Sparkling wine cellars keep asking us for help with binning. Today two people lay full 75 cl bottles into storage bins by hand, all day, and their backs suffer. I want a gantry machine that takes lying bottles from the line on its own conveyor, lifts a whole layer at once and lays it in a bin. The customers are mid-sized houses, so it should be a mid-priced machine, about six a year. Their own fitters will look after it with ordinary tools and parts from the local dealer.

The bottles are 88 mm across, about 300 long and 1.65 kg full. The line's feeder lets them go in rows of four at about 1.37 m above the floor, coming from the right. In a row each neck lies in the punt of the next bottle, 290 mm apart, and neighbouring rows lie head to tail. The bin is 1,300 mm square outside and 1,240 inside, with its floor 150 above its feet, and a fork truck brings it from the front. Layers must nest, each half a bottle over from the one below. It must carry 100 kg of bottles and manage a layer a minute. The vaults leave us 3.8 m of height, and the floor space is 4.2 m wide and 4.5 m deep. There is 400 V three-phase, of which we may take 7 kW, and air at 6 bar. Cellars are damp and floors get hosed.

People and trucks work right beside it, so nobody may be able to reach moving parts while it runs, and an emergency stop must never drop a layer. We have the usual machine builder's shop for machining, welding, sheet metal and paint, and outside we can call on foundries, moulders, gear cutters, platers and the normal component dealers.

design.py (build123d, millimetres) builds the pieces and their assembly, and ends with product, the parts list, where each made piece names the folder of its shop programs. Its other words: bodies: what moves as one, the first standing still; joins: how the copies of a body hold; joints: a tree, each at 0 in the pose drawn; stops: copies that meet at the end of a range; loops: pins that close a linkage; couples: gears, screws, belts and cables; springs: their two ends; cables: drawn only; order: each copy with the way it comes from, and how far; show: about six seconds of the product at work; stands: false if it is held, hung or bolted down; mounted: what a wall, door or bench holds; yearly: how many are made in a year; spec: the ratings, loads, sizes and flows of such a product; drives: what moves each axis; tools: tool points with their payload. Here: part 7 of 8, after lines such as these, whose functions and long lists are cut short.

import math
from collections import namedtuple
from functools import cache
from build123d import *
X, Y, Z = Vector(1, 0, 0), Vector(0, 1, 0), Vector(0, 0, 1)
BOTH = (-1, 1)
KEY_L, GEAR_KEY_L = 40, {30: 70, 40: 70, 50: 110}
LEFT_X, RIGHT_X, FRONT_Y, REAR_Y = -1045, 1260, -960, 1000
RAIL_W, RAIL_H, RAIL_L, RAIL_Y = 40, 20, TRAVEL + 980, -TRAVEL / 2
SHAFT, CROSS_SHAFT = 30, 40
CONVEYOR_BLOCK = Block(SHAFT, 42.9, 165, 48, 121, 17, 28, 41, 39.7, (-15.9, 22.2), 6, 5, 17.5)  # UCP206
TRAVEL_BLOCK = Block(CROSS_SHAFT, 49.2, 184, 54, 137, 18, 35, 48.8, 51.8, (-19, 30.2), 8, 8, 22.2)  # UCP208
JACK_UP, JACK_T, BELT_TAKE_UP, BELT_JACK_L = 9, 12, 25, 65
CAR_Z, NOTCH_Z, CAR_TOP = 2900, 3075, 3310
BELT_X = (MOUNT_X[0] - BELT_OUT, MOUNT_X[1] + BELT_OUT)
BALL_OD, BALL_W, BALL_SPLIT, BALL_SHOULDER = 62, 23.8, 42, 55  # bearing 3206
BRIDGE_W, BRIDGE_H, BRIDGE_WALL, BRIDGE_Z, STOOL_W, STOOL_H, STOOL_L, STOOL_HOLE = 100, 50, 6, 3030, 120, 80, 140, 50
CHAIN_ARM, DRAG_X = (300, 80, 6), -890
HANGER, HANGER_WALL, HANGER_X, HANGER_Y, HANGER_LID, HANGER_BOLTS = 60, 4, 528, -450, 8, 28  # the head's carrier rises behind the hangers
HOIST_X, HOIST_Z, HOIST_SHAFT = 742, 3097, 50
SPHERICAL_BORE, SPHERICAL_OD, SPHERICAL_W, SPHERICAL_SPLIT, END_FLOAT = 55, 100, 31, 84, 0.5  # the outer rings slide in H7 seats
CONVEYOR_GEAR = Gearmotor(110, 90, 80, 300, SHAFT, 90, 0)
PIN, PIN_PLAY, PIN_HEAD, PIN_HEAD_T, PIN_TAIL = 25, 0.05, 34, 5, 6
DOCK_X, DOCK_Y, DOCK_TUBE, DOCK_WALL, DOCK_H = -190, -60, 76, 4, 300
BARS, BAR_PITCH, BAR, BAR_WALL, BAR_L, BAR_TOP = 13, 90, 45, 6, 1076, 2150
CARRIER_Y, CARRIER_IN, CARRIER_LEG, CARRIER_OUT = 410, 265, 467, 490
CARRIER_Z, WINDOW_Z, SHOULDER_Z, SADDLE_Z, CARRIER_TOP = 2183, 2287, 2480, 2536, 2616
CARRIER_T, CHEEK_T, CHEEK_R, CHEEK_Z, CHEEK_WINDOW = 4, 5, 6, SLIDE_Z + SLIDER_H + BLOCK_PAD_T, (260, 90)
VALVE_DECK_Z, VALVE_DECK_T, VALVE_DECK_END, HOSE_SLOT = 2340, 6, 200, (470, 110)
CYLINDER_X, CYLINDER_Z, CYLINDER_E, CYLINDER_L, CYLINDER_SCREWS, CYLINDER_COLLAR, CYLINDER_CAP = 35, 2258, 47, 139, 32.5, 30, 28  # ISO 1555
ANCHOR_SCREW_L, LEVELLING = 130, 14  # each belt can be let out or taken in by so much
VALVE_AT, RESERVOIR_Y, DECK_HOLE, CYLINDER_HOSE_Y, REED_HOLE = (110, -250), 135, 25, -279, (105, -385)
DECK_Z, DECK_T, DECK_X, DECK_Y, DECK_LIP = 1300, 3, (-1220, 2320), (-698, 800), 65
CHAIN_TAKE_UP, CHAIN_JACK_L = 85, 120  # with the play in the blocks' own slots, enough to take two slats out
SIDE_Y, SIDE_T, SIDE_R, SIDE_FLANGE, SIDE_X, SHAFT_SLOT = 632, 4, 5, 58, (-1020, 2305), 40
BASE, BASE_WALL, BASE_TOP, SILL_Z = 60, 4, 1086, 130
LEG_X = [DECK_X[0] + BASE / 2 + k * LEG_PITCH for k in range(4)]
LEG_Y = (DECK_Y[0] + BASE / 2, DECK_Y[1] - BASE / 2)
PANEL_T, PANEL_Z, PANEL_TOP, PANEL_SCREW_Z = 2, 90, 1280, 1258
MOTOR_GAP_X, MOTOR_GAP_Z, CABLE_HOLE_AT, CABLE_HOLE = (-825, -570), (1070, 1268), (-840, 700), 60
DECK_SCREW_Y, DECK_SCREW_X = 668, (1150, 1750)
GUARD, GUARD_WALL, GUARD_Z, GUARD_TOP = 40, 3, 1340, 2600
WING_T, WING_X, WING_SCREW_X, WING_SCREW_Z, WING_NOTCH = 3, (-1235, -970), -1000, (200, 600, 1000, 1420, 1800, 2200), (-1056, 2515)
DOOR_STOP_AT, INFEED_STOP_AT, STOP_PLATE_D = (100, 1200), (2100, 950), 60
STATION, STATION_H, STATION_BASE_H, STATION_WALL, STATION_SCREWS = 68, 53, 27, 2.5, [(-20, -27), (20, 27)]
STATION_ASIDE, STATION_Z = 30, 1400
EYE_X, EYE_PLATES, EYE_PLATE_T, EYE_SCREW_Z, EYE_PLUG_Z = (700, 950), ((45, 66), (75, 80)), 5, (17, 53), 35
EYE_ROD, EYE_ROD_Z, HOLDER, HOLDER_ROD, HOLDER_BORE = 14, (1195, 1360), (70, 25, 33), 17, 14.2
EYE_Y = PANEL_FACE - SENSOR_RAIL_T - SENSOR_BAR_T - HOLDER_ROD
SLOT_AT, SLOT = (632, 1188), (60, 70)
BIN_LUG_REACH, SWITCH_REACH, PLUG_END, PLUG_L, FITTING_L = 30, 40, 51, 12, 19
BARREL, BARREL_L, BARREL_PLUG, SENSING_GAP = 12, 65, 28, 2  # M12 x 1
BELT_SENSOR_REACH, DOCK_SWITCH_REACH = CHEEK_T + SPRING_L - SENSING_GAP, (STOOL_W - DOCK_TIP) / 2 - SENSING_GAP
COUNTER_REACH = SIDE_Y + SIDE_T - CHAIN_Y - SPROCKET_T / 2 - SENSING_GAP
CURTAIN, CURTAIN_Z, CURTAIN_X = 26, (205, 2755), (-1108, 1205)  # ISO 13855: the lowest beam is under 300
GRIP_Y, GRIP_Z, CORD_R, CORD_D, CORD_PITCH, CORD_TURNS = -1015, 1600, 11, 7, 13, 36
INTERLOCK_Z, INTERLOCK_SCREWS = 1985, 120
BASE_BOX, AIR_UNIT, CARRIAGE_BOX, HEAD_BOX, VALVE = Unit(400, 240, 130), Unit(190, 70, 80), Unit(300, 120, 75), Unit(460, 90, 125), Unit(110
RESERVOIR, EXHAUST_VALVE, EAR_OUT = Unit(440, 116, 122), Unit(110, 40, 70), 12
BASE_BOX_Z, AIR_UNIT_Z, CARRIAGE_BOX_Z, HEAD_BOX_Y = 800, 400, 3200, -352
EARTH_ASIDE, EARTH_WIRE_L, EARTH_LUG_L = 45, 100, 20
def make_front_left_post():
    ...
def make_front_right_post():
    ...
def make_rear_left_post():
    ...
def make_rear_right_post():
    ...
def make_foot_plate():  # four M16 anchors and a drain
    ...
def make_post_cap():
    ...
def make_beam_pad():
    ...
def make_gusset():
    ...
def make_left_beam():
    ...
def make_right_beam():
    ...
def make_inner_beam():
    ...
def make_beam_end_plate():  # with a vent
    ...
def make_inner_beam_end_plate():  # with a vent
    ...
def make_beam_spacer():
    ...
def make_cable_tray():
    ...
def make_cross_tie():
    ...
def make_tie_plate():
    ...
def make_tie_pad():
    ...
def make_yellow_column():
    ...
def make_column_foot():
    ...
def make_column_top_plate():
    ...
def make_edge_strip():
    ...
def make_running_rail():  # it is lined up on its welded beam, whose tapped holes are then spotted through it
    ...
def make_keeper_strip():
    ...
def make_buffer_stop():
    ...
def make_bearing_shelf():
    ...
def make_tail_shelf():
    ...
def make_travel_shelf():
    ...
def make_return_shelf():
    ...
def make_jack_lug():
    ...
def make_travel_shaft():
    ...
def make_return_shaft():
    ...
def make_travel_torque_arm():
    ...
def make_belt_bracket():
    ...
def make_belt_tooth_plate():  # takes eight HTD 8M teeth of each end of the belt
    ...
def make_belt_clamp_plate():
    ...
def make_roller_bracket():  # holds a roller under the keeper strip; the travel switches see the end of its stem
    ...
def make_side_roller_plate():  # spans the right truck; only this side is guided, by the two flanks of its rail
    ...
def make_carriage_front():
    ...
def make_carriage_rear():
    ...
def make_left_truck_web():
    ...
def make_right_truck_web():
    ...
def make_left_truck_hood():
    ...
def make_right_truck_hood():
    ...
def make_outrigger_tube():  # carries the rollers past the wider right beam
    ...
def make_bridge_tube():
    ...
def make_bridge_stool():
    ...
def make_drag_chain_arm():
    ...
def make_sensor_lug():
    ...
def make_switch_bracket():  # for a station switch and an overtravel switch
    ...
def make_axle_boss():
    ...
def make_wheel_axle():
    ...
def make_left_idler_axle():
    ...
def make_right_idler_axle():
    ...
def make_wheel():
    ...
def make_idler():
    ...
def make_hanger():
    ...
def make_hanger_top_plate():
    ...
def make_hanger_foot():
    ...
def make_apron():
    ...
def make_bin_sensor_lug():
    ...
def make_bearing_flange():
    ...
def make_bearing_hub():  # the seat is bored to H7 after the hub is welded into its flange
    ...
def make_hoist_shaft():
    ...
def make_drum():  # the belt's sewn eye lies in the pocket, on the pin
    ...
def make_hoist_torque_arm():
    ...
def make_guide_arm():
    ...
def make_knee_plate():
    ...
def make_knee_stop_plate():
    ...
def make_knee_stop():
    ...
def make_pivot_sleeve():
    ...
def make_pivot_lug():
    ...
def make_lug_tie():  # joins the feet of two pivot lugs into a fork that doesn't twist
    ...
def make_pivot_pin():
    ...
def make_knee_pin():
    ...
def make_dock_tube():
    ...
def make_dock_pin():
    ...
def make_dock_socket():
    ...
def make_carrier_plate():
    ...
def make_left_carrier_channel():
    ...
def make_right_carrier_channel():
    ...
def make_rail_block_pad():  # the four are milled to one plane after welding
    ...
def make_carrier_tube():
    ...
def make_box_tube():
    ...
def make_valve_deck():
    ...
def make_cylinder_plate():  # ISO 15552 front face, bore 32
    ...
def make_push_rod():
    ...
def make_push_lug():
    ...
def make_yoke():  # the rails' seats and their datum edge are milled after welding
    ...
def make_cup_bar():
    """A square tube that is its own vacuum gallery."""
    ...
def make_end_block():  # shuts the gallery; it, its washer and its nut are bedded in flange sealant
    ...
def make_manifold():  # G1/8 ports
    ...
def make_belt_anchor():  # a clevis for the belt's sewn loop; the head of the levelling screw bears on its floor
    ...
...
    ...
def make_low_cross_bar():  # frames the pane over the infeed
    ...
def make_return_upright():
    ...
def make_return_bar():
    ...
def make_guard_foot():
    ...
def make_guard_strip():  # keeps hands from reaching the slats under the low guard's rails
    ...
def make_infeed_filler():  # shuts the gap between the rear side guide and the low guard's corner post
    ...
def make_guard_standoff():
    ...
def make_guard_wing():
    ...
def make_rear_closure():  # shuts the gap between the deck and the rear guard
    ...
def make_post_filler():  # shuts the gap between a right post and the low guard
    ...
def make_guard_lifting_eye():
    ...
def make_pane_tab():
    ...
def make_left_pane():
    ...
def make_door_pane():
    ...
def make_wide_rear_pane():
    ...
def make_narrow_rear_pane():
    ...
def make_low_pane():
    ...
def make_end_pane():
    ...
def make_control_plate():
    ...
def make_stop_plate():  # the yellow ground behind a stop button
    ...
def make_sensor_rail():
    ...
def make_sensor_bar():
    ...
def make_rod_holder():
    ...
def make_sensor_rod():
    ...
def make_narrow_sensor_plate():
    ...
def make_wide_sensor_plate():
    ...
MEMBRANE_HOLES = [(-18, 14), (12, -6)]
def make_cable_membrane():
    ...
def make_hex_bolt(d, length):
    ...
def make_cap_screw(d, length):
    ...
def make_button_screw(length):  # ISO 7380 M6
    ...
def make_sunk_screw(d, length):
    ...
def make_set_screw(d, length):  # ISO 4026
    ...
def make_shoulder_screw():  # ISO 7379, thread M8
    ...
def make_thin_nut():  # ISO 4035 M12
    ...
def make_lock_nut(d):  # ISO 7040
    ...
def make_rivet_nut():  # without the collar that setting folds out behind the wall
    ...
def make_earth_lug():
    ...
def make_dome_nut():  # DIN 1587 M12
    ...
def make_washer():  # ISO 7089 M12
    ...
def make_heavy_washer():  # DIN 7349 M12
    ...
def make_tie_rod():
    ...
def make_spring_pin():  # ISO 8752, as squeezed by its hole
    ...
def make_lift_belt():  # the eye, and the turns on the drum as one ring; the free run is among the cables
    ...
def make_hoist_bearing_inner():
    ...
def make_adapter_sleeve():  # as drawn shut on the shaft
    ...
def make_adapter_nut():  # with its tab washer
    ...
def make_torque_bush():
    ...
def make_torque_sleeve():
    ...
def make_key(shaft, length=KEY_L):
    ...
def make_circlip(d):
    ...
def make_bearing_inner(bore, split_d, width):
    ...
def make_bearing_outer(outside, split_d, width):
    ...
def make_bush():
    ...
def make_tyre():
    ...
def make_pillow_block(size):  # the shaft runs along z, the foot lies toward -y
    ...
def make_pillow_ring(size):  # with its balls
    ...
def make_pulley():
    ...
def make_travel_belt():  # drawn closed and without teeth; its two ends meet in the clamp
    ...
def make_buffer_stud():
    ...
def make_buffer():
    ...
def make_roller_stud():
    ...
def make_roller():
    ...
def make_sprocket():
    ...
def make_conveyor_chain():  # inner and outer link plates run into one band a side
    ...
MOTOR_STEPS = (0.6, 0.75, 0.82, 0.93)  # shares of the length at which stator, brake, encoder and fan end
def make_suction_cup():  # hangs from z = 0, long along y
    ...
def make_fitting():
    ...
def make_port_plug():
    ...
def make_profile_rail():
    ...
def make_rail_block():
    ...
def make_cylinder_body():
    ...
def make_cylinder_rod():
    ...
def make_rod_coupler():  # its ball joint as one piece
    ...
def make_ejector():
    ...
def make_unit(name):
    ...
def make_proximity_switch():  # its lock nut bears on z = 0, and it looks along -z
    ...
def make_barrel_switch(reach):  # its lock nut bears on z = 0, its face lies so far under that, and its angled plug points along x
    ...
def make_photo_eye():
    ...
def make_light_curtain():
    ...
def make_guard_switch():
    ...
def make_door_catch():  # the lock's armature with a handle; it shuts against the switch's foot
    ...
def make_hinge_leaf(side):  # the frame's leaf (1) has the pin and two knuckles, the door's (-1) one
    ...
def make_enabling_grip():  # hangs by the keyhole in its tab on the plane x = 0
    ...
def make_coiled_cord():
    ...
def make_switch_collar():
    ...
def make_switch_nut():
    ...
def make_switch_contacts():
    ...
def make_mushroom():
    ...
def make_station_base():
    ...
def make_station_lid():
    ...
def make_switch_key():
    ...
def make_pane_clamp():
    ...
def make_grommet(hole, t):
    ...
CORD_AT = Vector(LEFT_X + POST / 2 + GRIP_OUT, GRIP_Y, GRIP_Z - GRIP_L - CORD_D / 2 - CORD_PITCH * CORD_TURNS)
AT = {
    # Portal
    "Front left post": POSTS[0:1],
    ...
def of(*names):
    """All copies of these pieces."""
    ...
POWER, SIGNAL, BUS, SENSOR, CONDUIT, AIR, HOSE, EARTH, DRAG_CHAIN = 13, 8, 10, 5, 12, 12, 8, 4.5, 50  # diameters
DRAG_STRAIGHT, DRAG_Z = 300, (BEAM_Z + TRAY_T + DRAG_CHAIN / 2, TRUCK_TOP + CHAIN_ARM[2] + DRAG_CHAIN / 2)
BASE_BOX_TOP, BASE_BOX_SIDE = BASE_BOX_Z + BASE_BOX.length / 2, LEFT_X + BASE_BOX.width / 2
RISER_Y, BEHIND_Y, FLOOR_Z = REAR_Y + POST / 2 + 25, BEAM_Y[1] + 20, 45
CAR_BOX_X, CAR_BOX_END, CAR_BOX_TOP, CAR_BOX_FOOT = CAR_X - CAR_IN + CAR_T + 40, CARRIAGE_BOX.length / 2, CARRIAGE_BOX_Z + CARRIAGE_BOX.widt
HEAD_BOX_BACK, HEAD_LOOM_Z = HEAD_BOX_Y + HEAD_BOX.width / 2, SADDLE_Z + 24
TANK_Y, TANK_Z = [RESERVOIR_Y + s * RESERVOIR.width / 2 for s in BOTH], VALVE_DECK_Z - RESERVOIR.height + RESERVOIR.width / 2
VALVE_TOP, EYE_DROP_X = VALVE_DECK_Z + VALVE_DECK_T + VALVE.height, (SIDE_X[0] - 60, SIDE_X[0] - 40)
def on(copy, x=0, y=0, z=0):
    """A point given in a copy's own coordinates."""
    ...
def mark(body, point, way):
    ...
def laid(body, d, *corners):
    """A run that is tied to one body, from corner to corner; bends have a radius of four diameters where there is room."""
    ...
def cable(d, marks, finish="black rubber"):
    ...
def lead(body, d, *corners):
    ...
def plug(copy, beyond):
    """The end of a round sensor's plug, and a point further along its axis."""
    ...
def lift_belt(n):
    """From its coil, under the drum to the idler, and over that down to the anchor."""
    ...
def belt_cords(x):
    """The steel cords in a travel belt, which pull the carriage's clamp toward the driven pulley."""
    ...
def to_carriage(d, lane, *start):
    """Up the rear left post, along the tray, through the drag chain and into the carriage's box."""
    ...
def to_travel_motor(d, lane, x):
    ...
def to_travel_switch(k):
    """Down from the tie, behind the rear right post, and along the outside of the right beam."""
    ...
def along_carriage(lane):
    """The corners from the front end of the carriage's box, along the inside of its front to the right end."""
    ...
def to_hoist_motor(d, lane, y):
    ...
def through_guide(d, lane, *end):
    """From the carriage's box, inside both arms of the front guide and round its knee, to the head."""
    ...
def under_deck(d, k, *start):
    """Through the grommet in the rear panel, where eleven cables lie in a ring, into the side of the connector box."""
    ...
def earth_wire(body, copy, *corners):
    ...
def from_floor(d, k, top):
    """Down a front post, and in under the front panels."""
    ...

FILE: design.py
def from_eye(k, *loop):
    """From a photo eye, down in front of its rod, in a loop to the membrane and on under the deck."""
    x, (u, v), y = EYE_X[k], MEMBRANE_HOLES[k], EYE_Y - 35
    hole = Vector(SLOT_AT[0] + u, y, SLOT_AT[1] + v)
    return under_deck(CONDUIT, 7 * k, (x, EYE_Y - EYE_PLATE_T / 2, EYE_ROD_Z[1] + EYE_PLUG_Z), (x, y, EYE_ROD_Z[1] + EYE_PLUG_Z), *[(p, y, q) for p, q in loop], hole,
                      (hole.X, -DECK_SCREW_Y, hole.Z), (hole.X - 80, -DECK_SCREW_Y + 18 * k, hole.Z), (EYE_DROP_X[k], -DECK_SCREW_Y + 18 * k, BASE_TOP + 50),
                      (EYE_DROP_X[k], -500, BASE_TOP + 50), (EYE_DROP_X[k], -500, CABLE_HOLE_AT[1]))


def from_counter():
    """Along the rear conveyor side past the gearbox, and down between that side and the base."""
    tip, x, y = on("Slat counter-1", BARREL_PLUG, 0, BARREL_L - COUNTER_REACH), -425, 717
    return under_deck(SENSOR, 1, tip, (x - 100, tip.Y, tip.Z), (x, y, tip.Z), (x, y, 900), (CABLE_HOLE_AT[0] + 100, 300, 760))


def to_head_box(x, *start):
    return lead("head", SENSOR, *start, (x, HEAD_BOX_BACK, HEAD_LOOM_Z))


def from_belt_sensor(k):
    """Along the top of a carrier channel, into the end of the head's box."""
    tip = on(f"Belt sensor-{k}", BARREL_PLUG, 0, BARREL_L - BELT_SENSOR_REACH)
    x, end = [math.copysign(reach, tip.X) for reach in (CARRIER_IN + 35, HEAD_BOX.length / 2)]
    if tip.Y < 0:
        return lead("head", SENSOR, tip, (end, tip.Y, tip.Z))
    y, z = HEAD_BOX_Y + 18, CARRIER_TOP + SENSOR
    return lead("head", SENSOR, tip, (x, tip.Y, tip.Z), (x, tip.Y - 80, z), (x, y, z), (end, y, z))


def from_dock_switch(k):
    """Up between the bridge tubes, and over them to the carriage's box."""
    tip, y, z = on(f"Dock switch-{k}", BARREL_PLUG, 0, BARREL_L - DOCK_SWITCH_REACH), 120 - 30 * k, BRIDGE_Z + BRIDGE_H + 10
    return lead("carriage", SENSOR, tip, (tip.X, y, tip.Z), (tip.X, y, z), (CAR_BOX_X, y, z), (CAR_BOX_X, y, CAR_BOX_FOOT))


def vacuum_hose(fitting, bar, lane):
    """From a manifold, through the slot in the valve deck, to the middle of a cup bar."""
    tip, end, low = on(f"Manifold fitting-{fitting}", z=FITTING_L), on(f"Bar fitting-{bar}", z=FITTING_L), CHEEK_Z - 8
    drop = (tip.X, math.copysign(lane, tip.Y))
    if abs(end.X - tip.X) < BAR_PITCH + 10:
        return cable(HOSE, laid("head", HOSE, tip, (*drop, tip.Z), (*drop, VALVE_DECK_Z - 20)) + [mark("cup grid", end, -Z)])
    return cable(HOSE, laid("head", HOSE, tip, (*drop, tip.Z), (*drop, low), (tip.X + math.copysign(40, tip.X), drop[1], low))
                 + laid("cup grid", HOSE, (end.X - math.copysign(34, tip.X), drop[1] / 4, low), (end.X, 0, low), end))


def ejector_hose(k):
    """From the reservoir to an ejector: round the back of the valve deck, or up through its slot."""
    rear = on(f"Ejector-{k}").Y > 0
    port = on(f"Ejector-{k}", 0, 16 if rear else -16, 45)
    x, y = (port.X, VALVE_DECK_END + 35) if rear else (port.X / 3, 20)
    return lead("head", HOSE, (x, TANK_Y[rear], TANK_Z), (x, y, TANK_Z), (x, y, port.Z), *([] if rear else [port + Y * 50]), port)


# The cabinet (isolator, breakers, 24 V supply, controller, safety controller, three inverters; no board of the maker's own) stands apart.
# Its cables end at the connector box on the rear left post, as do those of the bin fence's gate lock and of the line's bottle feeder.
#   400 V 3~, 16 A from the mains   hoist inverter 8 A (12 A peak, braking resistor)  hoist motor     4G2.5 + 2 x 1, drag chain, carriage box
#                                   travel inverter 3 A (4.5 A peak)                  travel motor    4G1.5 + 2 x 1, rear cross tie
#                                   conveyor inverter 2.4 A (3.6 A peak)              conveyor motor  4G1.5 + 2 x 1, behind the deck
#   230 V, 2 A, one phase           a contactor for each motor's spring brake         the pair in that motor's cable
#   24 V DC, 10 A from the supply   each absolute encoder to its inverter, by a screened cable beside the motor's;
#                                   the conveyor's keeps the 180 mm pocket pattern, 20 motor turns, through a power cut
#                                   inputs, M12 leads: slat counter, air pressure; output: the feeder lets one file go
#                                   fieldbus, drag chain, carriage box: bin sensor, slow zone (the hoist then lifts at 100 mm/s), head raised
#                                   fieldbus, front guide, head box: four ejectors, shift valve, two reed switches
#   safety controller, two channels each; to carriage and head by cores of their own in the fieldbus cable
#     in    five stop buttons (deck, door, infeed, bin, rear), guard switch, light curtain, key and enabling switch, the fence's gate lock,
#           two station and two overtravel switches, the hoist's upper limit (dock switch 2), four belt sensors
#     out   torque off at the inverters, the brake contactors, the feeder's stop, the gate's release, and the exhaust valve,
#           which vents the shift valve and both ends of its cylinder; the ejectors keep their air, and the vacuum stays on
#     Any slack belt ends lowering: when the layer lands, when one edge catches, and at the knee stop.
#     The light curtain is muted, so that the head can pass, only while the gate of the cellar's fence round the bin is locked. The gate is
#     released only with the carriage over the conveyor; travel then has no torque. Restart is by a reset at the cabinet, outside the fence.
#   earth, 6 mm2 from the connector box to the portal and the base, and by the hoist cable to the carriage; each motor by its fourth core
#   air, 6 bar from the service unit, in a 12 x 9 hose by drag chain and front guide to the reservoir; from there to four ejectors, and through
#   the exhaust valve to the shift valve. For work on belts or brake the head is set down on the conveyor, and the air locked off and vented.
CABLES = [
    *[lift_belt(n) for n in range(1, 5)], *[belt_cords(x) for x in BELT_X],
    cable(DRAG_CHAIN, laid("portal", DRAG_CHAIN, (DRAG_X, RAIL_Y, DRAG_Z[0]), (DRAG_X, RAIL_Y - DRAG_STRAIGHT, DRAG_Z[0]))
          + laid("carriage", DRAG_CHAIN, (DRAG_X, -DRAG_STRAIGHT, DRAG_Z[1]), (DRAG_X, CHAIN_ARM[1] / 2, DRAG_Z[1])), "black plastic"),
    to_carriage(POWER, -16), to_carriage(BUS, 8), to_carriage(SIGNAL, 18),
    to_carriage(AIR, -3, on("Air service unit-1", 0, -AIR_UNIT.width / 2, 40), (LEFT_X - 140, RISER_Y + 15, AIR_UNIT_Z), (LEFT_X - 140, RISER_Y + 30, BASE_BOX_TOP + 100),
                (LEFT_X + 42, RISER_Y + 30, BASE_BOX_TOP + 400)),
    # On the portal
    to_travel_motor(POWER, 5, -20), to_travel_motor(SIGNAL, 4, 20), *[to_travel_switch(k) for k in range(4)],
    *[lead("portal", d, gland, (gland.X, y, gland.Z), (gland.X, y, z), (BASE_BOX_SIDE, y, z)) for d, s, y, z in ((POWER, -1, 1150, 920), (SIGNAL, 1, 1180, 880))
      for gland in [on("Conveyor motor-1", CONVEYOR_GEAR.radius + 25, 20 * s, (MOTOR_STEPS[0] * CONVEYOR_GEAR.length + CONVEYOR_GEAR.radius) / 2)]],
    lead("portal", SENSOR, on("Air service unit-1", AIR_UNIT.length / 2, 22, 45), on("Connector box-1", -BASE_BOX.length / 2, 22, 45)),
    lead("portal", CONDUIT, on("Guard switch-1", -70, -80, 20), on("Guard switch-1", -70, INTERLOCK_Z - GUARD_TOP + 20, 20), (WING_X[0] - 20, 845, GUARD_TOP - 20), (WING_X[0] - 20, 845, 2684),
         (-895, 845, 2684), (-895, RISER_Y + 60, 2684), (LEFT_X + 90, RISER_Y + 60, 2400), (LEFT_X + 90, RISER_Y + 60, BASE_BOX_TOP)),
    from_eye(0, (EYE_X[0], 1120), (SLOT_AT[0] - 26, 1120)), from_eye(1, (EYE_X[1], 1210), (815, 1180)),
    from_counter(),
    *[under_deck(SIGNAL, k, on(copy, z=-47), on(copy, z=-61), (SIDE_X[0] - 40 * k, -642, on(copy).Z), (SIDE_X[0] - 40 * k, -400, on(copy).Z), (SIDE_X[0] - 40 * k, -300, 800))
      for k, copy in ((2, "Emergency stop contacts-1"), (3, "Key switch contacts-1"))],
    from_floor(SIGNAL, 4, on("Light curtain-1", 0, 25 - (CURTAIN_Z[1] - CURTAIN_Z[0]) / 2, 22)), from_floor(SIGNAL, 6, on("Light curtain-2", 0, 25 - (CURTAIN_Z[1] - CURTAIN_Z[0]) / 2, 22)),
    from_floor(CORD_D, 5, CORD_AT + X * CORD_R),
    under_deck(SIGNAL, 8, on("Emergency stop contacts-2", z=-47), on("Emergency stop contacts-2", z=-130), on("Emergency stop contacts-2", z=-130) - Z * 400),
    under_deck(SIGNAL, 9, on("Emergency stop contacts-3", z=-47), on("Emergency stop contacts-3", z=-130), (LEG_X[1], LEG_Y[0] + 90, INFEED_STOP_AT[1])),
    from_floor(SIGNAL, 10, on("Stop station base-1", 0, -STATION / 2, STATION_BASE_H / 2)),
    lead("portal", SIGNAL, *[on("Stop station base-2", x, y, STATION_BASE_H / 2) for x, y in ((0, -STATION / 2), (0, -130), (-80, -280), (-80, BASE_BOX_TOP - STATION_Z))]),
    # Earth
    *[earth_wire(body, copy, on(copy, EARTH_WIRE_L - 28, 0, 20), on(copy, EARTH_WIRE_L, 0, 20)) for body, copy in zip(("portal", "carriage"), of("Earth lug"))],
    earth_wire("portal", "Earth lug-3", (LEG_X[1] - 200, DECK_Y[1] - 330, 760),
               *[(x, y, CABLE_HOLE_AT[1]) for x, y in ((CABLE_HOLE_AT[0], DECK_Y[1] - 330), (CABLE_HOLE_AT[0], RISER_Y + 40), (BASE_BOX_SIDE, RISER_Y + 40))]),
    # On the carriage
    to_hoist_motor(POWER, 0, 25), to_hoist_motor(SIGNAL, 1, -25),
    lead("carriage", CONDUIT, *along_carriage(2), (1062, -330, CAR_BOX_TOP - 14), (1062, -330, 3000), (1000, -330, 2860), (800, -330, 2710), (690, HANGER_Y, 2480), (628, HANGER_Y, 2560), (628, HANGER_Y, 2650),
         *plug("Bin sensor-1", 44)[::-1]),
    lead("carriage", SENSOR, *plug("Proximity switch-5", 30), (400, 375, CAR_Z - 45), (400, 375, CAR_Z + 50), (400, 430, CAR_Z + 100), (400, 430, 3090), (CAR_BOX_X, 430, 3090), (CAR_BOX_X, 120, 3090),
         (CAR_BOX_X, 120, CAR_BOX_FOOT)),
    from_dock_switch(1), from_dock_switch(2),
    through_guide(BUS, -10, (-515, HEAD_BOX_BACK - 15, 2640), (-HEAD_BOX.length / 2, HEAD_BOX_BACK - 15, 2640)),
    through_guide(AIR, 10, (-515, 20, 2688), (DOCK_X, 20, 2688), (DOCK_X, 20, TANK_Z), (DOCK_X, TANK_Y[0], TANK_Z)),
    # On the head
    *[to_head_box(top.X, top, (top.X, top.Y, HEAD_LOOM_Z))
      for top in [on(copy, 5, 0, 96) for copy in of("Ejector")] + [on("Shift valve-1", -45, 0, VALVE.height), on("Exhaust valve-1", -45, 0, EXHAUST_VALVE.height)]],
    *[from_belt_sensor(k) for k in range(1, 5)],
    *[to_head_box(90 + 5 * s, (x + 7 * s, -374, CYLINDER_Z), (x, REED_HOLE[1], CYLINDER_Z + 20), (x, REED_HOLE[1], 2450), (90 + 5 * s, -280, 2450), (90 + 5 * s, -280, HEAD_LOOM_Z))
      for s in BOTH for x in [REED_HOLE[0] + 4 * s]],
    *[ejector_hose(k) for k in range(1, 5)],
    lead("head", HOSE, (20, TANK_Y[0], TANK_Z), (20, 20, TANK_Z), (20, 20, VALVE_TOP - 18),
         *[on("Exhaust valve-1", x, y, VALVE.height - 18) for x, y in ((20 + VALVE_AT[0], 62), (20, 62), (20, EXHAUST_VALVE.width / 2))]),
    lead("head", HOSE, *[on(copy, x, y, VALVE.height - 18) for copy, x, y in (("Exhaust valve-1", 20, -EXHAUST_VALVE.width / 2), ("Exhaust valve-1", 20, -62),
                                                                              ("Shift valve-1", -20, -62), ("Shift valve-1", -20, -VALVE.width / 2))]),
    *[lead("head", HOSE, top, top + Z * 40, (tip.X, CYLINDER_HOSE_Y, top.Z + 40), (tip.X, CYLINDER_HOSE_Y, tip.Z), tip)
      for x, copy in zip((-10, 5), of("Cylinder fitting")) for top, tip in [(on("Shift valve-1", x, 0, VALVE.height), on(copy, z=FITTING_L))]],
    *[vacuum_hose(fitting, bar, lane) for fitting, (bar, lane) in enumerate(zip((2, 4, 6, 5, 3, 1, 8, 10, 12, 13, 11, 9), (48, 38, 28, 28, 38, 48, 28, 38, 48, 48, 38, 28)), 1)],
    cable(HOSE, laid("head", HOSE, on("Manifold fitting-13", z=FITTING_L), on("Manifold fitting-13", z=FITTING_L + 36), (0, 0, VALVE_DECK_Z + 20), (0, 0, VALVE_DECK_Z - 20))
          + [mark("cup grid", on("Bar fitting-7", z=FITTING_L), -Z)]),
]


if __name__ == "__main__":
    assembly = Compound(children=[
        *[p * make_front_left_post() for p in AT["Front left post"]],  # Front left post
        *[p * make_front_right_post() for p in AT["Front right post"]],  # Front right post
        *[p * make_rear_left_post() for p in AT["Rear left post"]],  # Rear left post
        *[p * make_rear_right_post() for p in AT["Rear right post"]],  # Rear right post
        *[p * make_foot_plate() for p in AT["Foot plate"]],  # Foot plate
        *[p * make_post_cap() for p in AT["Post cap"]],  # Post cap
        *[p * make_gusset() for p in AT["Gusset"]],  # Gusset
        *[p * make_beam_pad() for p in AT["Beam pad"]],  # Beam pad
        *[p * make_hex_bolt(16, 30) for p in AT["Cap bolt"]],  # Cap bolt
        *[p * make_left_beam() for p in AT["Left beam"]],  # Left beam
        *[p * make_right_beam() for p in AT["Right beam"]],  # Right beam
        *[p * make_inner_beam() for p in AT["Inner beam"]],  # Inner beam
        *[p * make_beam_end_plate() for p in AT["Beam end plate"]],  # Beam end plate
        *[p * make_inner_beam_end_plate() for p in AT["Inner beam end plate"]],  # Inner beam end plate
        *[p * make_beam_spacer() for p in AT["Beam spacer"]],  # Beam spacer
        *[p * make_cable_tray() for p in AT["Cable tray"]],  # Cable tray
        *[p * make_tie_pad() for p in AT["Tie pad"]],  # Tie pad
        *[p * make_tie_plate() for p in AT["Tie plate"]],  # Tie plate
        *[p * make_cross_tie() for p in AT["Cross tie"]],  # Cross tie
        *[p * make_hex_bolt(16, 30) for p in AT["Tie bolt"]],  # Tie bolt
        *[p * make_yellow_column() for p in AT["Yellow column"]],  # Yellow column
        *[p * make_column_foot() for p in AT["Column foot"]],  # Column foot
        *[p * make_column_top_plate() for p in AT["Column top plate"]],  # Column top plate
        *[p * make_cap_screw(6, 16) for p in AT["Column bolt"]],  # Column bolt
        *[p * make_edge_strip() for p in AT["Edge strip"]],  # Edge strip
        *[p * make_button_screw(8) for p in AT["Post screw"]],  # Post screw
        *[p * make_running_rail() for p in AT["Running rail"]],  # Running rail
        *[p * make_sunk_screw(6, 30) for p in AT["Rail screw"]],  # Rail screw
        *[p * make_keeper_strip() for p in AT["Keeper strip"]],  # Keeper strip
        *[p * make_buffer_stop() for p in AT["Buffer stop"]],  # Buffer stop
        *[p * make_buffer_stud() for p in AT["Buffer stud"]],  # Buffer stud
        *[p * make_buffer() for p in AT["Buffer"]],  # Buffer
        *[p * make_return_shelf() for p in AT["Return shelf"]],  # Return shelf
        *[p * make_travel_shelf() for p in AT["Travel shelf"]],  # Travel shelf
        *[p * make_tail_shelf() for p in AT["Tail shelf"]],  # Tail shelf
        *[p * make_bearing_shelf() for p in AT["Bearing shelf"]],  # Bearing shelf
        *[p * make_jack_lug() for p in AT["Jack lug"]],  # Jack lug
        *[p * make_hex_bolt(12, BELT_JACK_L) for p in AT["Jack bolt"]],  # Jack bolt
        *[p * make_hex_bolt(12, CHAIN_JACK_L) for p in AT["Tail jack bolt"]],  # Tail jack bolt
        *[p * make_thin_nut() for p in AT["Jack lock nut"]],  # Jack lock nut
        *[p * make_pillow_block(TRAVEL_BLOCK) for p in AT["Travel pillow block"]],  # Travel pillow block
        *[p * make_pillow_ring(TRAVEL_BLOCK) for p in AT["Travel pillow block ring"]],  # Travel pillow block ring
        *[p * make_set_screw(8, 8) for p in AT["Travel grub screw"]],  # Travel grub screw
        *[p * make_pillow_block(CONVEYOR_BLOCK) for p in AT["Pillow block"]],  # Pillow block
        *[p * make_pillow_ring(CONVEYOR_BLOCK) for p in AT["Pillow block ring"]],  # Pillow block ring
        *[p * make_set_screw(6, 5) for p in AT["Grub screw"]],  # Grub screw
        *[p * make_heavy_washer() for p in AT["Pillow washer"]],  # Pillow washer
        *[p * make_hex_bolt(12, 40) for p in AT["Pillow bolt"]],  # Pillow bolt
        *[p * make_hex_bolt(12, 65) for p in AT["Take-up bolt"]],  # Take-up bolt
        *[p * make_lock_nut(12) for p in AT["Take-up nut"]],  # Take-up nut
        *[p * make_return_shaft() for p in AT["Return shaft"]],  # Return shaft
        *[p * make_travel_shaft() for p in AT["Travel shaft"]],  # Travel shaft
        *[p * make_key(CROSS_SHAFT) for p in AT["Travel key"]],  # Travel key
        *[p * make_key(CROSS_SHAFT, GEAR_KEY_L[CROSS_SHAFT]) for p in AT["Travel gear key"]],  # Travel gear key
        *[p * make_pulley() for p in AT["Travel pulley"]],  # Travel pulley
        *[p * make_set_screw(8, 12) for p in AT["Hub set screw"]],  # Hub set screw
        *[p * make_travel_belt() for p in AT["Travel belt"]],  # Travel belt
        *[p * make_travel_torque_arm() for p in AT["Travel torque arm"]],  # Travel torque arm
        *[p * make_carriage_front() for p in AT["Carriage front"]],  # Carriage front
        *[p * make_carriage_rear() for p in AT["Carriage rear"]],  # Carriage rear
        *[p * make_left_truck_web() for p in AT["Left truck web"]],  # Left truck web
        *[p * make_right_truck_web() for p in AT["Right truck web"]],  # Right truck web
        *[p * make_left_truck_hood() for p in AT["Left truck hood"]],  # Left truck hood
        *[p * make_right_truck_hood() for p in AT["Right truck hood"]],  # Right truck hood
        *[p * make_outrigger_tube() for p in AT["Outrigger tube"]],  # Outrigger tube
        *[p * make_bridge_tube() for p in AT["Bridge tube"]],  # Bridge tube
        *[p * make_bridge_stool() for p in AT["Bridge stool"]],  # Bridge stool
        *[p * make_drag_chain_arm() for p in AT["Drag chain arm"]],  # Drag chain arm
        *[p * make_wheel_axle() for p in AT["Wheel axle"]],  # Wheel axle
        *[p * make_wheel() for p in AT["Wheel"]],  # Wheel
        *[p * make_tyre() for p in AT["Wheel tyre"]],  # Wheel tyre
        *[p * make_axle_boss() for p in AT["Axle boss"]],  # Axle boss
        *[p * make_left_idler_axle() for p in AT["Left idler axle"]],  # Left idler axle
        *[p * make_right_idler_axle() for p in AT["Right idler axle"]],  # Right idler axle
        *[p * make_idler() for p in AT["Idler"]],  # Idler
        *[p * make_bearing_inner(SHAFT, BALL_SPLIT, BALL_W) for p in AT["Ball bearing inner"]],  # Ball bearing inner
        *[p * make_bearing_outer(BALL_OD, BALL_SPLIT, BALL_W) for p in AT["Ball bearing outer"]],  # Ball bearing outer
        *[p * make_circlip(BALL_OD) for p in AT["Bore circlip"]],  # Bore circlip
        *[p * make_circlip(SHAFT) for p in AT["Axle circlip"]],  # Axle circlip
        *[p * make_hex_bolt(16, 30) for p in AT["Wheel axle bolt, thread lock"]],  # Wheel axle bolt, thread lock
        *[p * make_hex_bolt(16, 110) for p in AT["Idler axle bolt"]],  # Idler axle bolt
        *[p * make_side_roller_plate() for p in AT["Side roller plate"]],  # Side roller plate
        *[p * make_roller_bracket() for p in AT["Roller bracket"]],  # Roller bracket
        *[p * make_hex_bolt(8, 25) for p in AT["Roller bracket bolt"]],  # Roller bracket bolt
        *[p * make_roller_stud() for p in AT["Roller stud"]],  # Roller stud
        *[p * make_roller() for p in AT["Roller"]],  # Roller
        *[p * make_thin_nut() for p in AT["Roller nut"]],  # Roller nut
        *[p * make_belt_bracket() for p in AT["Belt bracket"]],  # Belt bracket
        *[p * make_hex_bolt(8, 16) for p in AT["Belt bracket bolt, thread lock"]],  # Belt bracket bolt, thread lock
        *[p * make_belt_tooth_plate() for p in AT["Belt tooth plate"]],  # Belt tooth plate
        *[p * make_belt_clamp_plate() for p in AT["Belt clamp plate"]],  # Belt clamp plate
        *[p * make_hex_bolt(8, 30) for p in AT["Belt clamp bolt"]],  # Belt clamp bolt
        *[p * make_hanger() for p in AT["Hanger"]],  # Hanger
        *[p * make_hanger_top_plate() for p in AT["Hanger top plate"]],  # Hanger top plate
        *[p * make_hanger_foot() for p in AT["Hanger foot"]],  # Hanger foot
        *[p * make_hex_bolt(8, 20) for p in AT["Hanger bolt"]],  # Hanger bolt
        *[p * make_bin_sensor_lug() for p in AT["Bin sensor lug"]],  # Bin sensor lug
        *[p * make_proximity_switch() for p in AT["Bin sensor"]],  # Bin sensor
        *[p * make_apron() for p in AT["Apron"]],  # Apron
        *[p * make_button_screw(20) for p in AT["Apron screw, thread lock"]],  # Apron screw, thread lock
        *[p * make_bearing_flange() for p in AT["Bearing flange"]],  # Bearing flange
        *[p * make_bearing_hub() for p in AT["Bearing hub"]],  # Bearing hub
        *[p * make_hex_bolt(12, 40) for p in AT["Flange bolt"]],  # Flange bolt
        *[p * make_lock_nut(12) for p in AT["Flange nut"]],  # Flange nut
        *[p * make_hoist_bearing_inner() for p in AT["Hoist bearing inner"]],  # Hoist bearing inner
        *[p * make_bearing_outer(SPHERICAL_OD, SPHERICAL_SPLIT, SPHERICAL_W) for p in AT["Hoist bearing outer"]],  # Hoist bearing outer
        *[p * make_hoist_shaft() for p in AT["Hoist shaft"]],  # Hoist shaft
        *[p * make_key(HOIST_SHAFT) for p in AT["Hoist key"]],  # Hoist key
        *[p * make_key(HOIST_SHAFT, GEAR_KEY_L[HOIST_SHAFT]) for p in AT["Hoist gear key"]],  # Hoist gear key
        *[p * make_adapter_sleeve() for p in AT["Adapter sleeve"]],  # Adapter sleeve
        *[p * make_adapter_nut() for p in AT["Adapter nut"]],  # Adapter nut
        *[p * make_circlip(SPHERICAL_OD) for p in AT["Hub circlip"]],  # Hub circlip
        *[p * make_drum() for p in AT["Drum"]],  # Drum
        *[p * make_set_screw(8, 12) for p in AT["Drum set screw"]],  # Drum set screw
        *[p * make_spring_pin() for p in AT["Drum pin"]],  # Drum pin
        *[p * make_lift_belt() for p in AT["Lift belt"]],  # Lift belt
        *[p * make_hoist_torque_arm() for p in AT["Hoist torque arm"]],  # Hoist torque arm
        *[p * make_torque_bush() for p in AT["Torque bush"]],  # Torque bush
        *[p * make_torque_sleeve() for p in AT["Torque bush sleeve"]],  # Torque bush sleeve
        *[p * make_hex_bolt(12, 45) for p in AT["Torque bolt"]],  # Torque bolt
        *[p * make_guide_arm() for p in AT["Guide arm"]],  # Guide arm
        *[p * make_knee_stop_plate() for p in AT["Knee stop plate"]],  # Knee stop plate
        *[p * make_knee_plate() for p in AT["Knee plate"]],  # Knee plate
        *[p * make_knee_stop() for p in AT["Knee stop"]],  # Knee stop
        *[p * make_pivot_sleeve() for p in AT["Pivot sleeve"]],  # Pivot sleeve
        *[p * make_bush() for p in AT["Pivot bush"]],  # Pivot bush
        *[p * make_pivot_lug() for p in AT["Pivot lug"]],  # Pivot lug
        *[p * make_lug_tie() for p in AT["Lug tie"]],  # Lug tie
        *[p * make_pivot_pin() for p in AT["Pivot pin"]],  # Pivot pin
        *[p * make_knee_pin() for p in AT["Knee pin"]],  # Knee pin
        *[p * make_circlip(PIN) for p in AT["Pin circlip"]],  # Pin circlip
        *[p * make_dock_tube() for p in AT["Dock tube"]],  # Dock tube
        *[p * make_dock_pin() for p in AT["Dock pin"]],  # Dock pin
        *[p * make_dock_socket() for p in AT["Dock socket"]],  # Dock socket
        *[p * make_hex_bolt(8, 55) for p in AT["Socket bolt"]],  # Socket bolt
        *[p * make_lock_nut(8) for p in AT["Socket nut"]],  # Socket nut
        *[p * make_barrel_switch(DOCK_SWITCH_REACH) for p in AT["Dock switch"]],  # Dock switch
        *[p * make_carrier_plate() for p in AT["Carrier plate"]],  # Carrier plate
        *[p * make_left_carrier_channel() for p in AT["Left carrier channel"]],  # Left carrier channel
        *[p * make_right_carrier_channel() for p in AT["Right carrier channel"]],  # Right carrier channel
        *[p * make_carrier_tube() for p in AT["Carrier tube"]],  # Carrier tube
        *[p * make_box_tube() for p in AT["Box tube"]],  # Box tube
        *[p * make_valve_deck() for p in AT["Valve deck"]],  # Valve deck
        *[p * make_grommet(DECK_HOLE, VALVE_DECK_T) for p in AT["Deck grommet"]],  # Deck grommet
        *[p * make_belt_anchor() for p in AT["Belt anchor"]],  # Belt anchor
        *[p * make_shoulder_screw() for p in AT["Anchor pin"]],  # Anchor pin
        *[p * make_lock_nut(8) for p in AT["Anchor nut"]],  # Anchor nut
        *[p * make_hex_bolt(12, ANCHOR_SCREW_L) for p in AT["Anchor screw"]],  # Anchor screw
        *[p * make_thin_nut() for p in AT["Anchor lock nut"]],  # Anchor lock nut
        *[p * make_washer() for p in AT["Anchor washer"]],  # Anchor washer
        *[p * make_anchor_tube() for p in AT["Anchor tube"]],  # Anchor tube
        *[p * make_lock_nut(12) for p in AT["Levelling nut"]],  # Levelling nut
        *[p * make_spring_seat() for p in AT["Spring seat"]],  # Spring seat
        *[p * make_spring_sleeve() for p in AT["Spring sleeve"]],  # Spring sleeve
        *[p * make_contact_spring() for p in AT["Contact spring"]],  # Contact spring
        *[p * make_cylinder_plate() for p in AT["Cylinder plate"]],  # Cylinder plate
        *[p * make_cylinder_body() for p in AT["Shift cylinder"]],  # Shift cylinder
        *[p * make_cylinder_rod() for p in AT["Shift cylinder rod"]],  # Shift cylinder rod
        *[p * make_cap_screw(6, 20) for p in AT["Cylinder screw"]],  # Cylinder screw
        *[p * make_fitting() for p in AT["Cylinder fitting"]],  # Cylinder fitting
        *[p * make_rod_coupler() for p in AT["Rod coupler"]],  # Rod coupler
        *[p * make_push_rod() for p in AT["Push rod"]],  # Push rod
        *[p * make_push_lug() for p in AT["Push lug"]],  # Push lug
        *[p * make_hex_bolt(10, 25) for p in AT["Push rod bolt"]],  # Push rod bolt
        *[p * make_manifold() for p in AT["Manifold"]],  # Manifold
        *[p * make_ejector() for p in AT["Ejector"]],  # Ejector
        *[p * make_cap_screw(6, 50) for p in AT["Ejector screw"]],  # Ejector screw
        *[p * make_fitting() for p in AT["Manifold fitting"]],  # Manifold fitting
        *[p * make_port_plug() for p in AT["Port plug"]],  # Port plug
        *[p * make_yoke() for p in AT["Yoke"]],  # Yoke
        *[p * make_profile_rail() for p in AT["Profile rail"]],  # Profile rail
        *[p * make_cap_screw(5, 16) for p in AT["Profile rail screw"]],  # Profile rail screw
        *[p * make_rail_block() for p in AT["Rail block"]],  # Rail block
        *[p * make_rail_block_pad() for p in AT["Rail block pad"]],  # Rail block pad
        *[p * make_cap_screw(5, 16) for p in AT["Rail block screw"]],  # Rail block screw
        *[p * make_cup_bar() for p in AT["Cup bar"]],  # Cup bar
        *[p * make_sunk_screw(6, 40) for p in AT["Bar screw"]],  # Bar screw
        *[p * make_fitting() for p in AT["Bar fitting"]],  # Bar fitting
        *[p * make_end_block() for p in AT["End block"]],  # End block
        *[p * make_tie_rod() for p in AT["Tie rod"]],  # Tie rod
        *[p * make_washer() for p in AT["Tie rod washer"]],  # Tie rod washer
        *[p * make_dome_nut() for p in AT["Dome nut"]],  # Dome nut
        *[p * make_suction_cup() for p in AT["Suction cup"]],  # Suction cup
        *[p * make_cap_screw(5, 16) for p in AT["Cup screw"]],  # Cup screw
        *[p * make_leg() for p in AT["Leg"]],  # Leg
        *[p * make_leg_foot() for p in AT["Leg foot"]],  # Leg foot
        *[p * make_base_tube() for p in AT["Base tube"]],  # Base tube
        *[p * make_sill() for p in AT["Sill"]],  # Sill
        *[p * make_bearer() for p in AT["Bearer"]],  # Bearer
        *[p * make_front_conveyor_side() for p in AT["Front conveyor side"]],  # Front conveyor side
        *[p * make_rear_conveyor_side() for p in AT["Rear conveyor side"]],  # Rear conveyor side
        *[p * make_cap_screw(6, 20) for p in AT["Conveyor side bolt"]],  # Conveyor side bolt
        *[p * make_rung() for p in AT["Rung"]],  # Rung
        *[p * make_wear_strip() for p in AT["Wear strip"]],  # Wear strip
        *[p * make_conveyor_shaft() for p in AT["Conveyor shaft"]],  # Conveyor shaft
        *[p * make_tail_shaft() for p in AT["Tail shaft"]],  # Tail shaft
        *[p * make_key(SHAFT) for p in AT["Conveyor key"]],  # Conveyor key
        *[p * make_key(SHAFT, GEAR_KEY_L[SHAFT]) for p in AT["Gear key"]],  # Gear key
        *[p * make_sprocket() for p in AT["Sprocket"]],  # Sprocket
        *[p * make_conveyor_chain() for p in AT["Conveyor chain"]],  # Conveyor chain
        *[p * make_slat() for p in AT["Slat"]],  # Slat
        *[p * make_conveyor_torque_arm() for p in AT["Conveyor torque arm"]],  # Conveyor torque arm
        *[p * make_front_deck() for p in AT["Front deck"]],  # Front deck
        *[p * make_rear_deck() for p in AT["Rear deck"]],  # Rear deck
        *[p * make_left_deck_end() for p in AT["Left deck end"]],  # Left deck end
        *[p * make_right_deck_end() for p in AT["Right deck end"]],  # Right deck end
        *[p * make_side_guide() for p in AT["Side guide"]],  # Side guide
        *[p * make_infeed_ramp() for p in AT["Infeed ramp"]],  # Infeed ramp
        *[p * make_rivet_nut() for p in AT["Rivet nut"]],  # Rivet nut
        *[p * make_button_screw(20) for p in AT["Deck screw"]],  # Deck screw
        *[p * make_left_panel() for p in AT["Left panel"]],  # Left panel
        *[p * make_middle_panel() for p in AT["Middle panel"]],  # Middle panel
        *[p * make_right_panel() for p in AT["Right panel"]],  # Right panel
        *[p * make_seam_strip() for p in AT["Seam strip"]],  # Seam strip
        *[p * make_button_screw(20) for p in AT["Front panel screw"]],  # Front panel screw
        *[p * make_drive_panel() for p in AT["Drive panel"]],  # Drive panel

        *[p * make_rear_panel() for p in AT["Rear panel"]],  # Rear panel
        *[p * make_button_screw(20) for p in AT["Rear panel screw"]],  # Rear panel screw
        *[p * make_grommet(CABLE_HOLE, PANEL_T) for p in AT["Grommet"]],  # Grommet
        *[p * make_left_end_panel() for p in AT["Left end panel"]],  # Left end panel
        *[p * make_end_panel() for p in AT["End panel"]],  # End panel
        *[p * make_button_screw(20) for p in AT["End panel screw"]],  # End panel screw
        *[p * make_sloping_cover() for p in AT["Sloping cover"]],  # Sloping cover
        *[p * make_front_cover_end() for p in AT["Front cover end"]],  # Front cover end
        *[p * make_rear_cover_end() for p in AT["Rear cover end"]],  # Rear cover end
        *[p * make_button_screw(20) for p in AT["Cover screw"]],  # Cover screw
        *[p * make_cover_skirt() for p in AT["Cover skirt"]],  # Cover skirt
        *[p * make_skirt_bar() for p in AT["Skirt bar"]],  # Skirt bar
        *[p * make_button_screw(8) for p in AT["Skirt screw"]],  # Skirt screw
        *[p * make_centering_wall() for p in AT["Centering wall"]],  # Centering wall
        *[p * make_left_centering_wall() for p in AT["Left centering wall"]],  # Left centering wall
        *[p * make_right_centering_lip() for p in AT["Right centering lip"]],  # Right centering lip
        *[p * make_centering_band() for p in AT["Centering band"]],  # Centering band
        *[p * make_centering_foot() for p in AT["Centering foot"]],  # Centering foot
        *[p * make_button_screw(25) for p in AT["Centering foot screw"]],  # Centering foot screw
        *[p * make_bin_runner() for p in AT["Bin runner"]],  # Bin runner
        *[p * make_runner_foot() for p in AT["Runner foot"]],  # Runner foot
        *[p * make_bin_guide() for p in AT["Bin guide"]],  # Bin guide
        *[p * make_bin_stop() for p in AT["Bin stop"]],  # Bin stop
        *[p * make_left_guard_bar() for p in AT["Left guard bar"]],  # Left guard bar
        *[p * make_rear_guard_bar() for p in AT["Rear guard bar"]],  # Rear guard bar
        *[p * make_guard_upright() for p in AT["Guard upright"]],  # Guard upright
        *[p * make_interlock_upright() for p in AT["Interlock upright"]],  # Interlock upright
        *[p * make_bolted_upright() for p in AT["Bolted upright"]],  # Bolted upright
        *[p * make_guard_wing() for p in AT["Guard wing"]],  # Guard wing
        *[p * make_button_screw(10) for p in AT["Wing screw"]],  # Wing screw
        *[p * make_rear_closure() for p in AT["Rear closure"]],  # Rear closure
        *[p * make_post_filler() for p in AT["Post filler"]],  # Post filler
        *[p * make_button_screw(10) for p in AT["Filler screw"]],  # Filler screw
        *[p * make_guard_lifting_eye() for p in AT["Guard lifting eye"]],  # Guard lifting eye
        *[p * make_guard_standoff() for p in AT["Guard standoff"]],  # Guard standoff
        *[p * make_cap_screw(6, 35) for p in AT["Guard bolt"]],  # Guard bolt
        *[p * make_door_lock_stile() for p in AT["Door lock stile"]],  # Door lock stile
        *[p * make_door_hinge_stile() for p in AT["Door hinge stile"]],  # Door hinge stile
        *[p * make_door_rail() for p in AT["Door rail"]],  # Door rail
        *[p * make_hinge_leaf(1) for p in AT["Hinge frame leaf"]],  # Hinge frame leaf
        *[p * make_hinge_leaf(-1) for p in AT["Hinge door leaf"]],  # Hinge door leaf
        *[p * make_low_guard_post() for p in AT["Low guard post"]],  # Low guard post
        *[p * make_low_guard_bar() for p in AT["Low guard bar"]],  # Low guard bar
        *[p * make_low_cross_bar() for p in AT["Low cross bar"]],  # Low cross bar
        *[p * make_return_upright() for p in AT["Return upright"]],  # Return upright
        *[p * make_return_bar() for p in AT["Return bar"]],  # Return bar
        *[p * make_guard_foot() for p in AT["Guard foot"]],  # Guard foot
        *[p * make_button_screw(25) for p in AT["Guard foot screw"]],  # Guard foot screw
        *[p * make_guard_strip() for p in AT["Guard strip"]],  # Guard strip
        *[p * make_infeed_filler() for p in AT["Infeed filler"]],  # Infeed filler
        *[p * make_pane_tab() for p in AT["Pane tab"]],  # Pane tab
        *[p * make_pane_clamp() for p in AT["Pane clamp"]],  # Pane clamp
        *[p * make_left_pane() for p in AT["Left pane"]],  # Left pane
        *[p * make_door_pane() for p in AT["Door pane"]],  # Door pane
        *[p * make_wide_rear_pane() for p in AT["Wide rear pane"]],  # Wide rear pane
        *[p * make_narrow_rear_pane() for p in AT["Narrow rear pane"]],  # Narrow rear pane
        *[p * make_low_pane() for p in AT["Low pane"]],  # Low pane
        *[p * make_end_pane() for p in AT["End pane"]],  # End pane
        *[p * make_control_plate() for p in AT["Control plate"]],  # Control plate
        *[p * make_switch_collar() for p in AT["Emergency stop body"]],  # Emergency stop body
        *[p * make_mushroom() for p in AT["Emergency stop head"]],  # Emergency stop head
        *[p * make_switch_nut() for p in AT["Emergency stop nut"]],  # Emergency stop nut
        *[p * make_switch_contacts() for p in AT["Emergency stop contacts"]],  # Emergency stop contacts
        *[p * make_stop_plate() for p in AT["Stop plate"]],  # Stop plate
        *[p * make_station_base() for p in AT["Stop station base"]],  # Stop station base
        *[p * make_station_lid() for p in AT["Stop station lid"]],  # Stop station lid
        *[p * make_mushroom() for p in AT["Stop station head"]],  # Stop station head
        *[p * make_cap_screw(4, 8) for p in AT["Stop station screw"]],  # Stop station screw
        *[p * make_switch_collar() for p in AT["Key switch body"]],  # Key switch body
        *[p * make_switch_key() for p in AT["Key switch key"]],  # Key switch key
        *[p * make_switch_nut() for p in AT["Key switch nut"]],  # Key switch nut
        *[p * make_switch_contacts() for p in AT["Key switch contacts"]],  # Key switch contacts
        *[p * make_sensor_rail() for p in AT["Sensor rail"]],  # Sensor rail
        *[p * make_sensor_bar() for p in AT["Sensor bar"]],  # Sensor bar
        *[p * make_button_screw(20) for p in AT["Sensor rail screw"]],  # Sensor rail screw
        *[p * make_rod_holder() for p in AT["Rod holder"]],  # Rod holder
        *[p * make_cap_screw(6, 40) for p in AT["Holder screw"]],  # Holder screw
        *[p * make_set_screw(8, 10) for p in AT["Holder set screw"]],  # Holder set screw
        *[p * make_sensor_rod() for p in AT["Sensor rod"]],  # Sensor rod
        *[p * make_narrow_sensor_plate() for p in AT["Narrow sensor plate"]],  # Narrow sensor plate
        *[p * make_wide_sensor_plate() for p in AT["Wide sensor plate"]],  # Wide sensor plate
        *[p * make_photo_eye() for p in AT["Photo eye"]],  # Photo eye
        *[p * make_cap_screw(5, 12) for p in AT["Photo eye screw"]],  # Photo eye screw
        *[p * make_cable_membrane() for p in AT["Cable membrane"]],  # Cable membrane
        *[p * make_switch_bracket() for p in AT["Switch bracket"]],  # Switch bracket
        *[p * make_sensor_lug() for p in AT["Sensor lug"]],  # Sensor lug
        *[p * make_proximity_switch() for p in AT["Proximity switch"]],  # Proximity switch
        *[p * make_barrel_switch(COUNTER_REACH) for p in AT["Slat counter"]],  # Slat counter
        *[p * make_barrel_switch(BELT_SENSOR_REACH) for p in AT["Belt sensor"]],  # Belt sensor
        *[p * make_light_curtain() for p in AT["Light curtain"]],  # Light curtain
        *[p * make_button_screw(20) for p in AT["Light curtain screw"]],  # Light curtain screw
        *[p * make_guard_switch() for p in AT["Guard switch"]],  # Guard switch
        *[p * make_door_catch() for p in AT["Door catch"]],  # Door catch
        *[p * make_button_screw(25) for p in AT["Guard switch screw"]],  # Guard switch screw
        *[p * make_button_screw(25) for p in AT["Door catch screw"]],  # Door catch screw
        *[p * make_enabling_grip() for p in AT["Enabling switch"]],  # Enabling switch
        *[p * make_coiled_cord() for p in AT["Coiled cord"]],  # Coiled cord
        *[p * make_button_screw(20) for p in AT["Enabling switch screw"]],  # Enabling switch screw
        *[p * make_button_screw(20) for p in AT["Box screw"]],  # Box screw
        *[p * make_earth_lug() for p in AT["Earth lug"]],  # Earth lug
        *[p * make_button_screw(10) for p in AT["Earth screw"]],  # Earth screw
        *[p * make_button_screw(16) for p in AT["Base earth screw"]],  # Base earth screw
        *[p * make_unit("Connector box") for p in AT["Connector box"]],  # Connector box
        *[p * make_unit("Air service unit") for p in AT["Air service unit"]],  # Air service unit
        *[p * make_unit("Carriage terminal box") for p in AT["Carriage terminal box"]],  # Carriage terminal box
        *[p * make_unit("Head terminal box") for p in AT["Head terminal box"]],  # Head terminal box
        *[p * make_unit("Shift valve") for p in AT["Shift valve"]],  # Shift valve
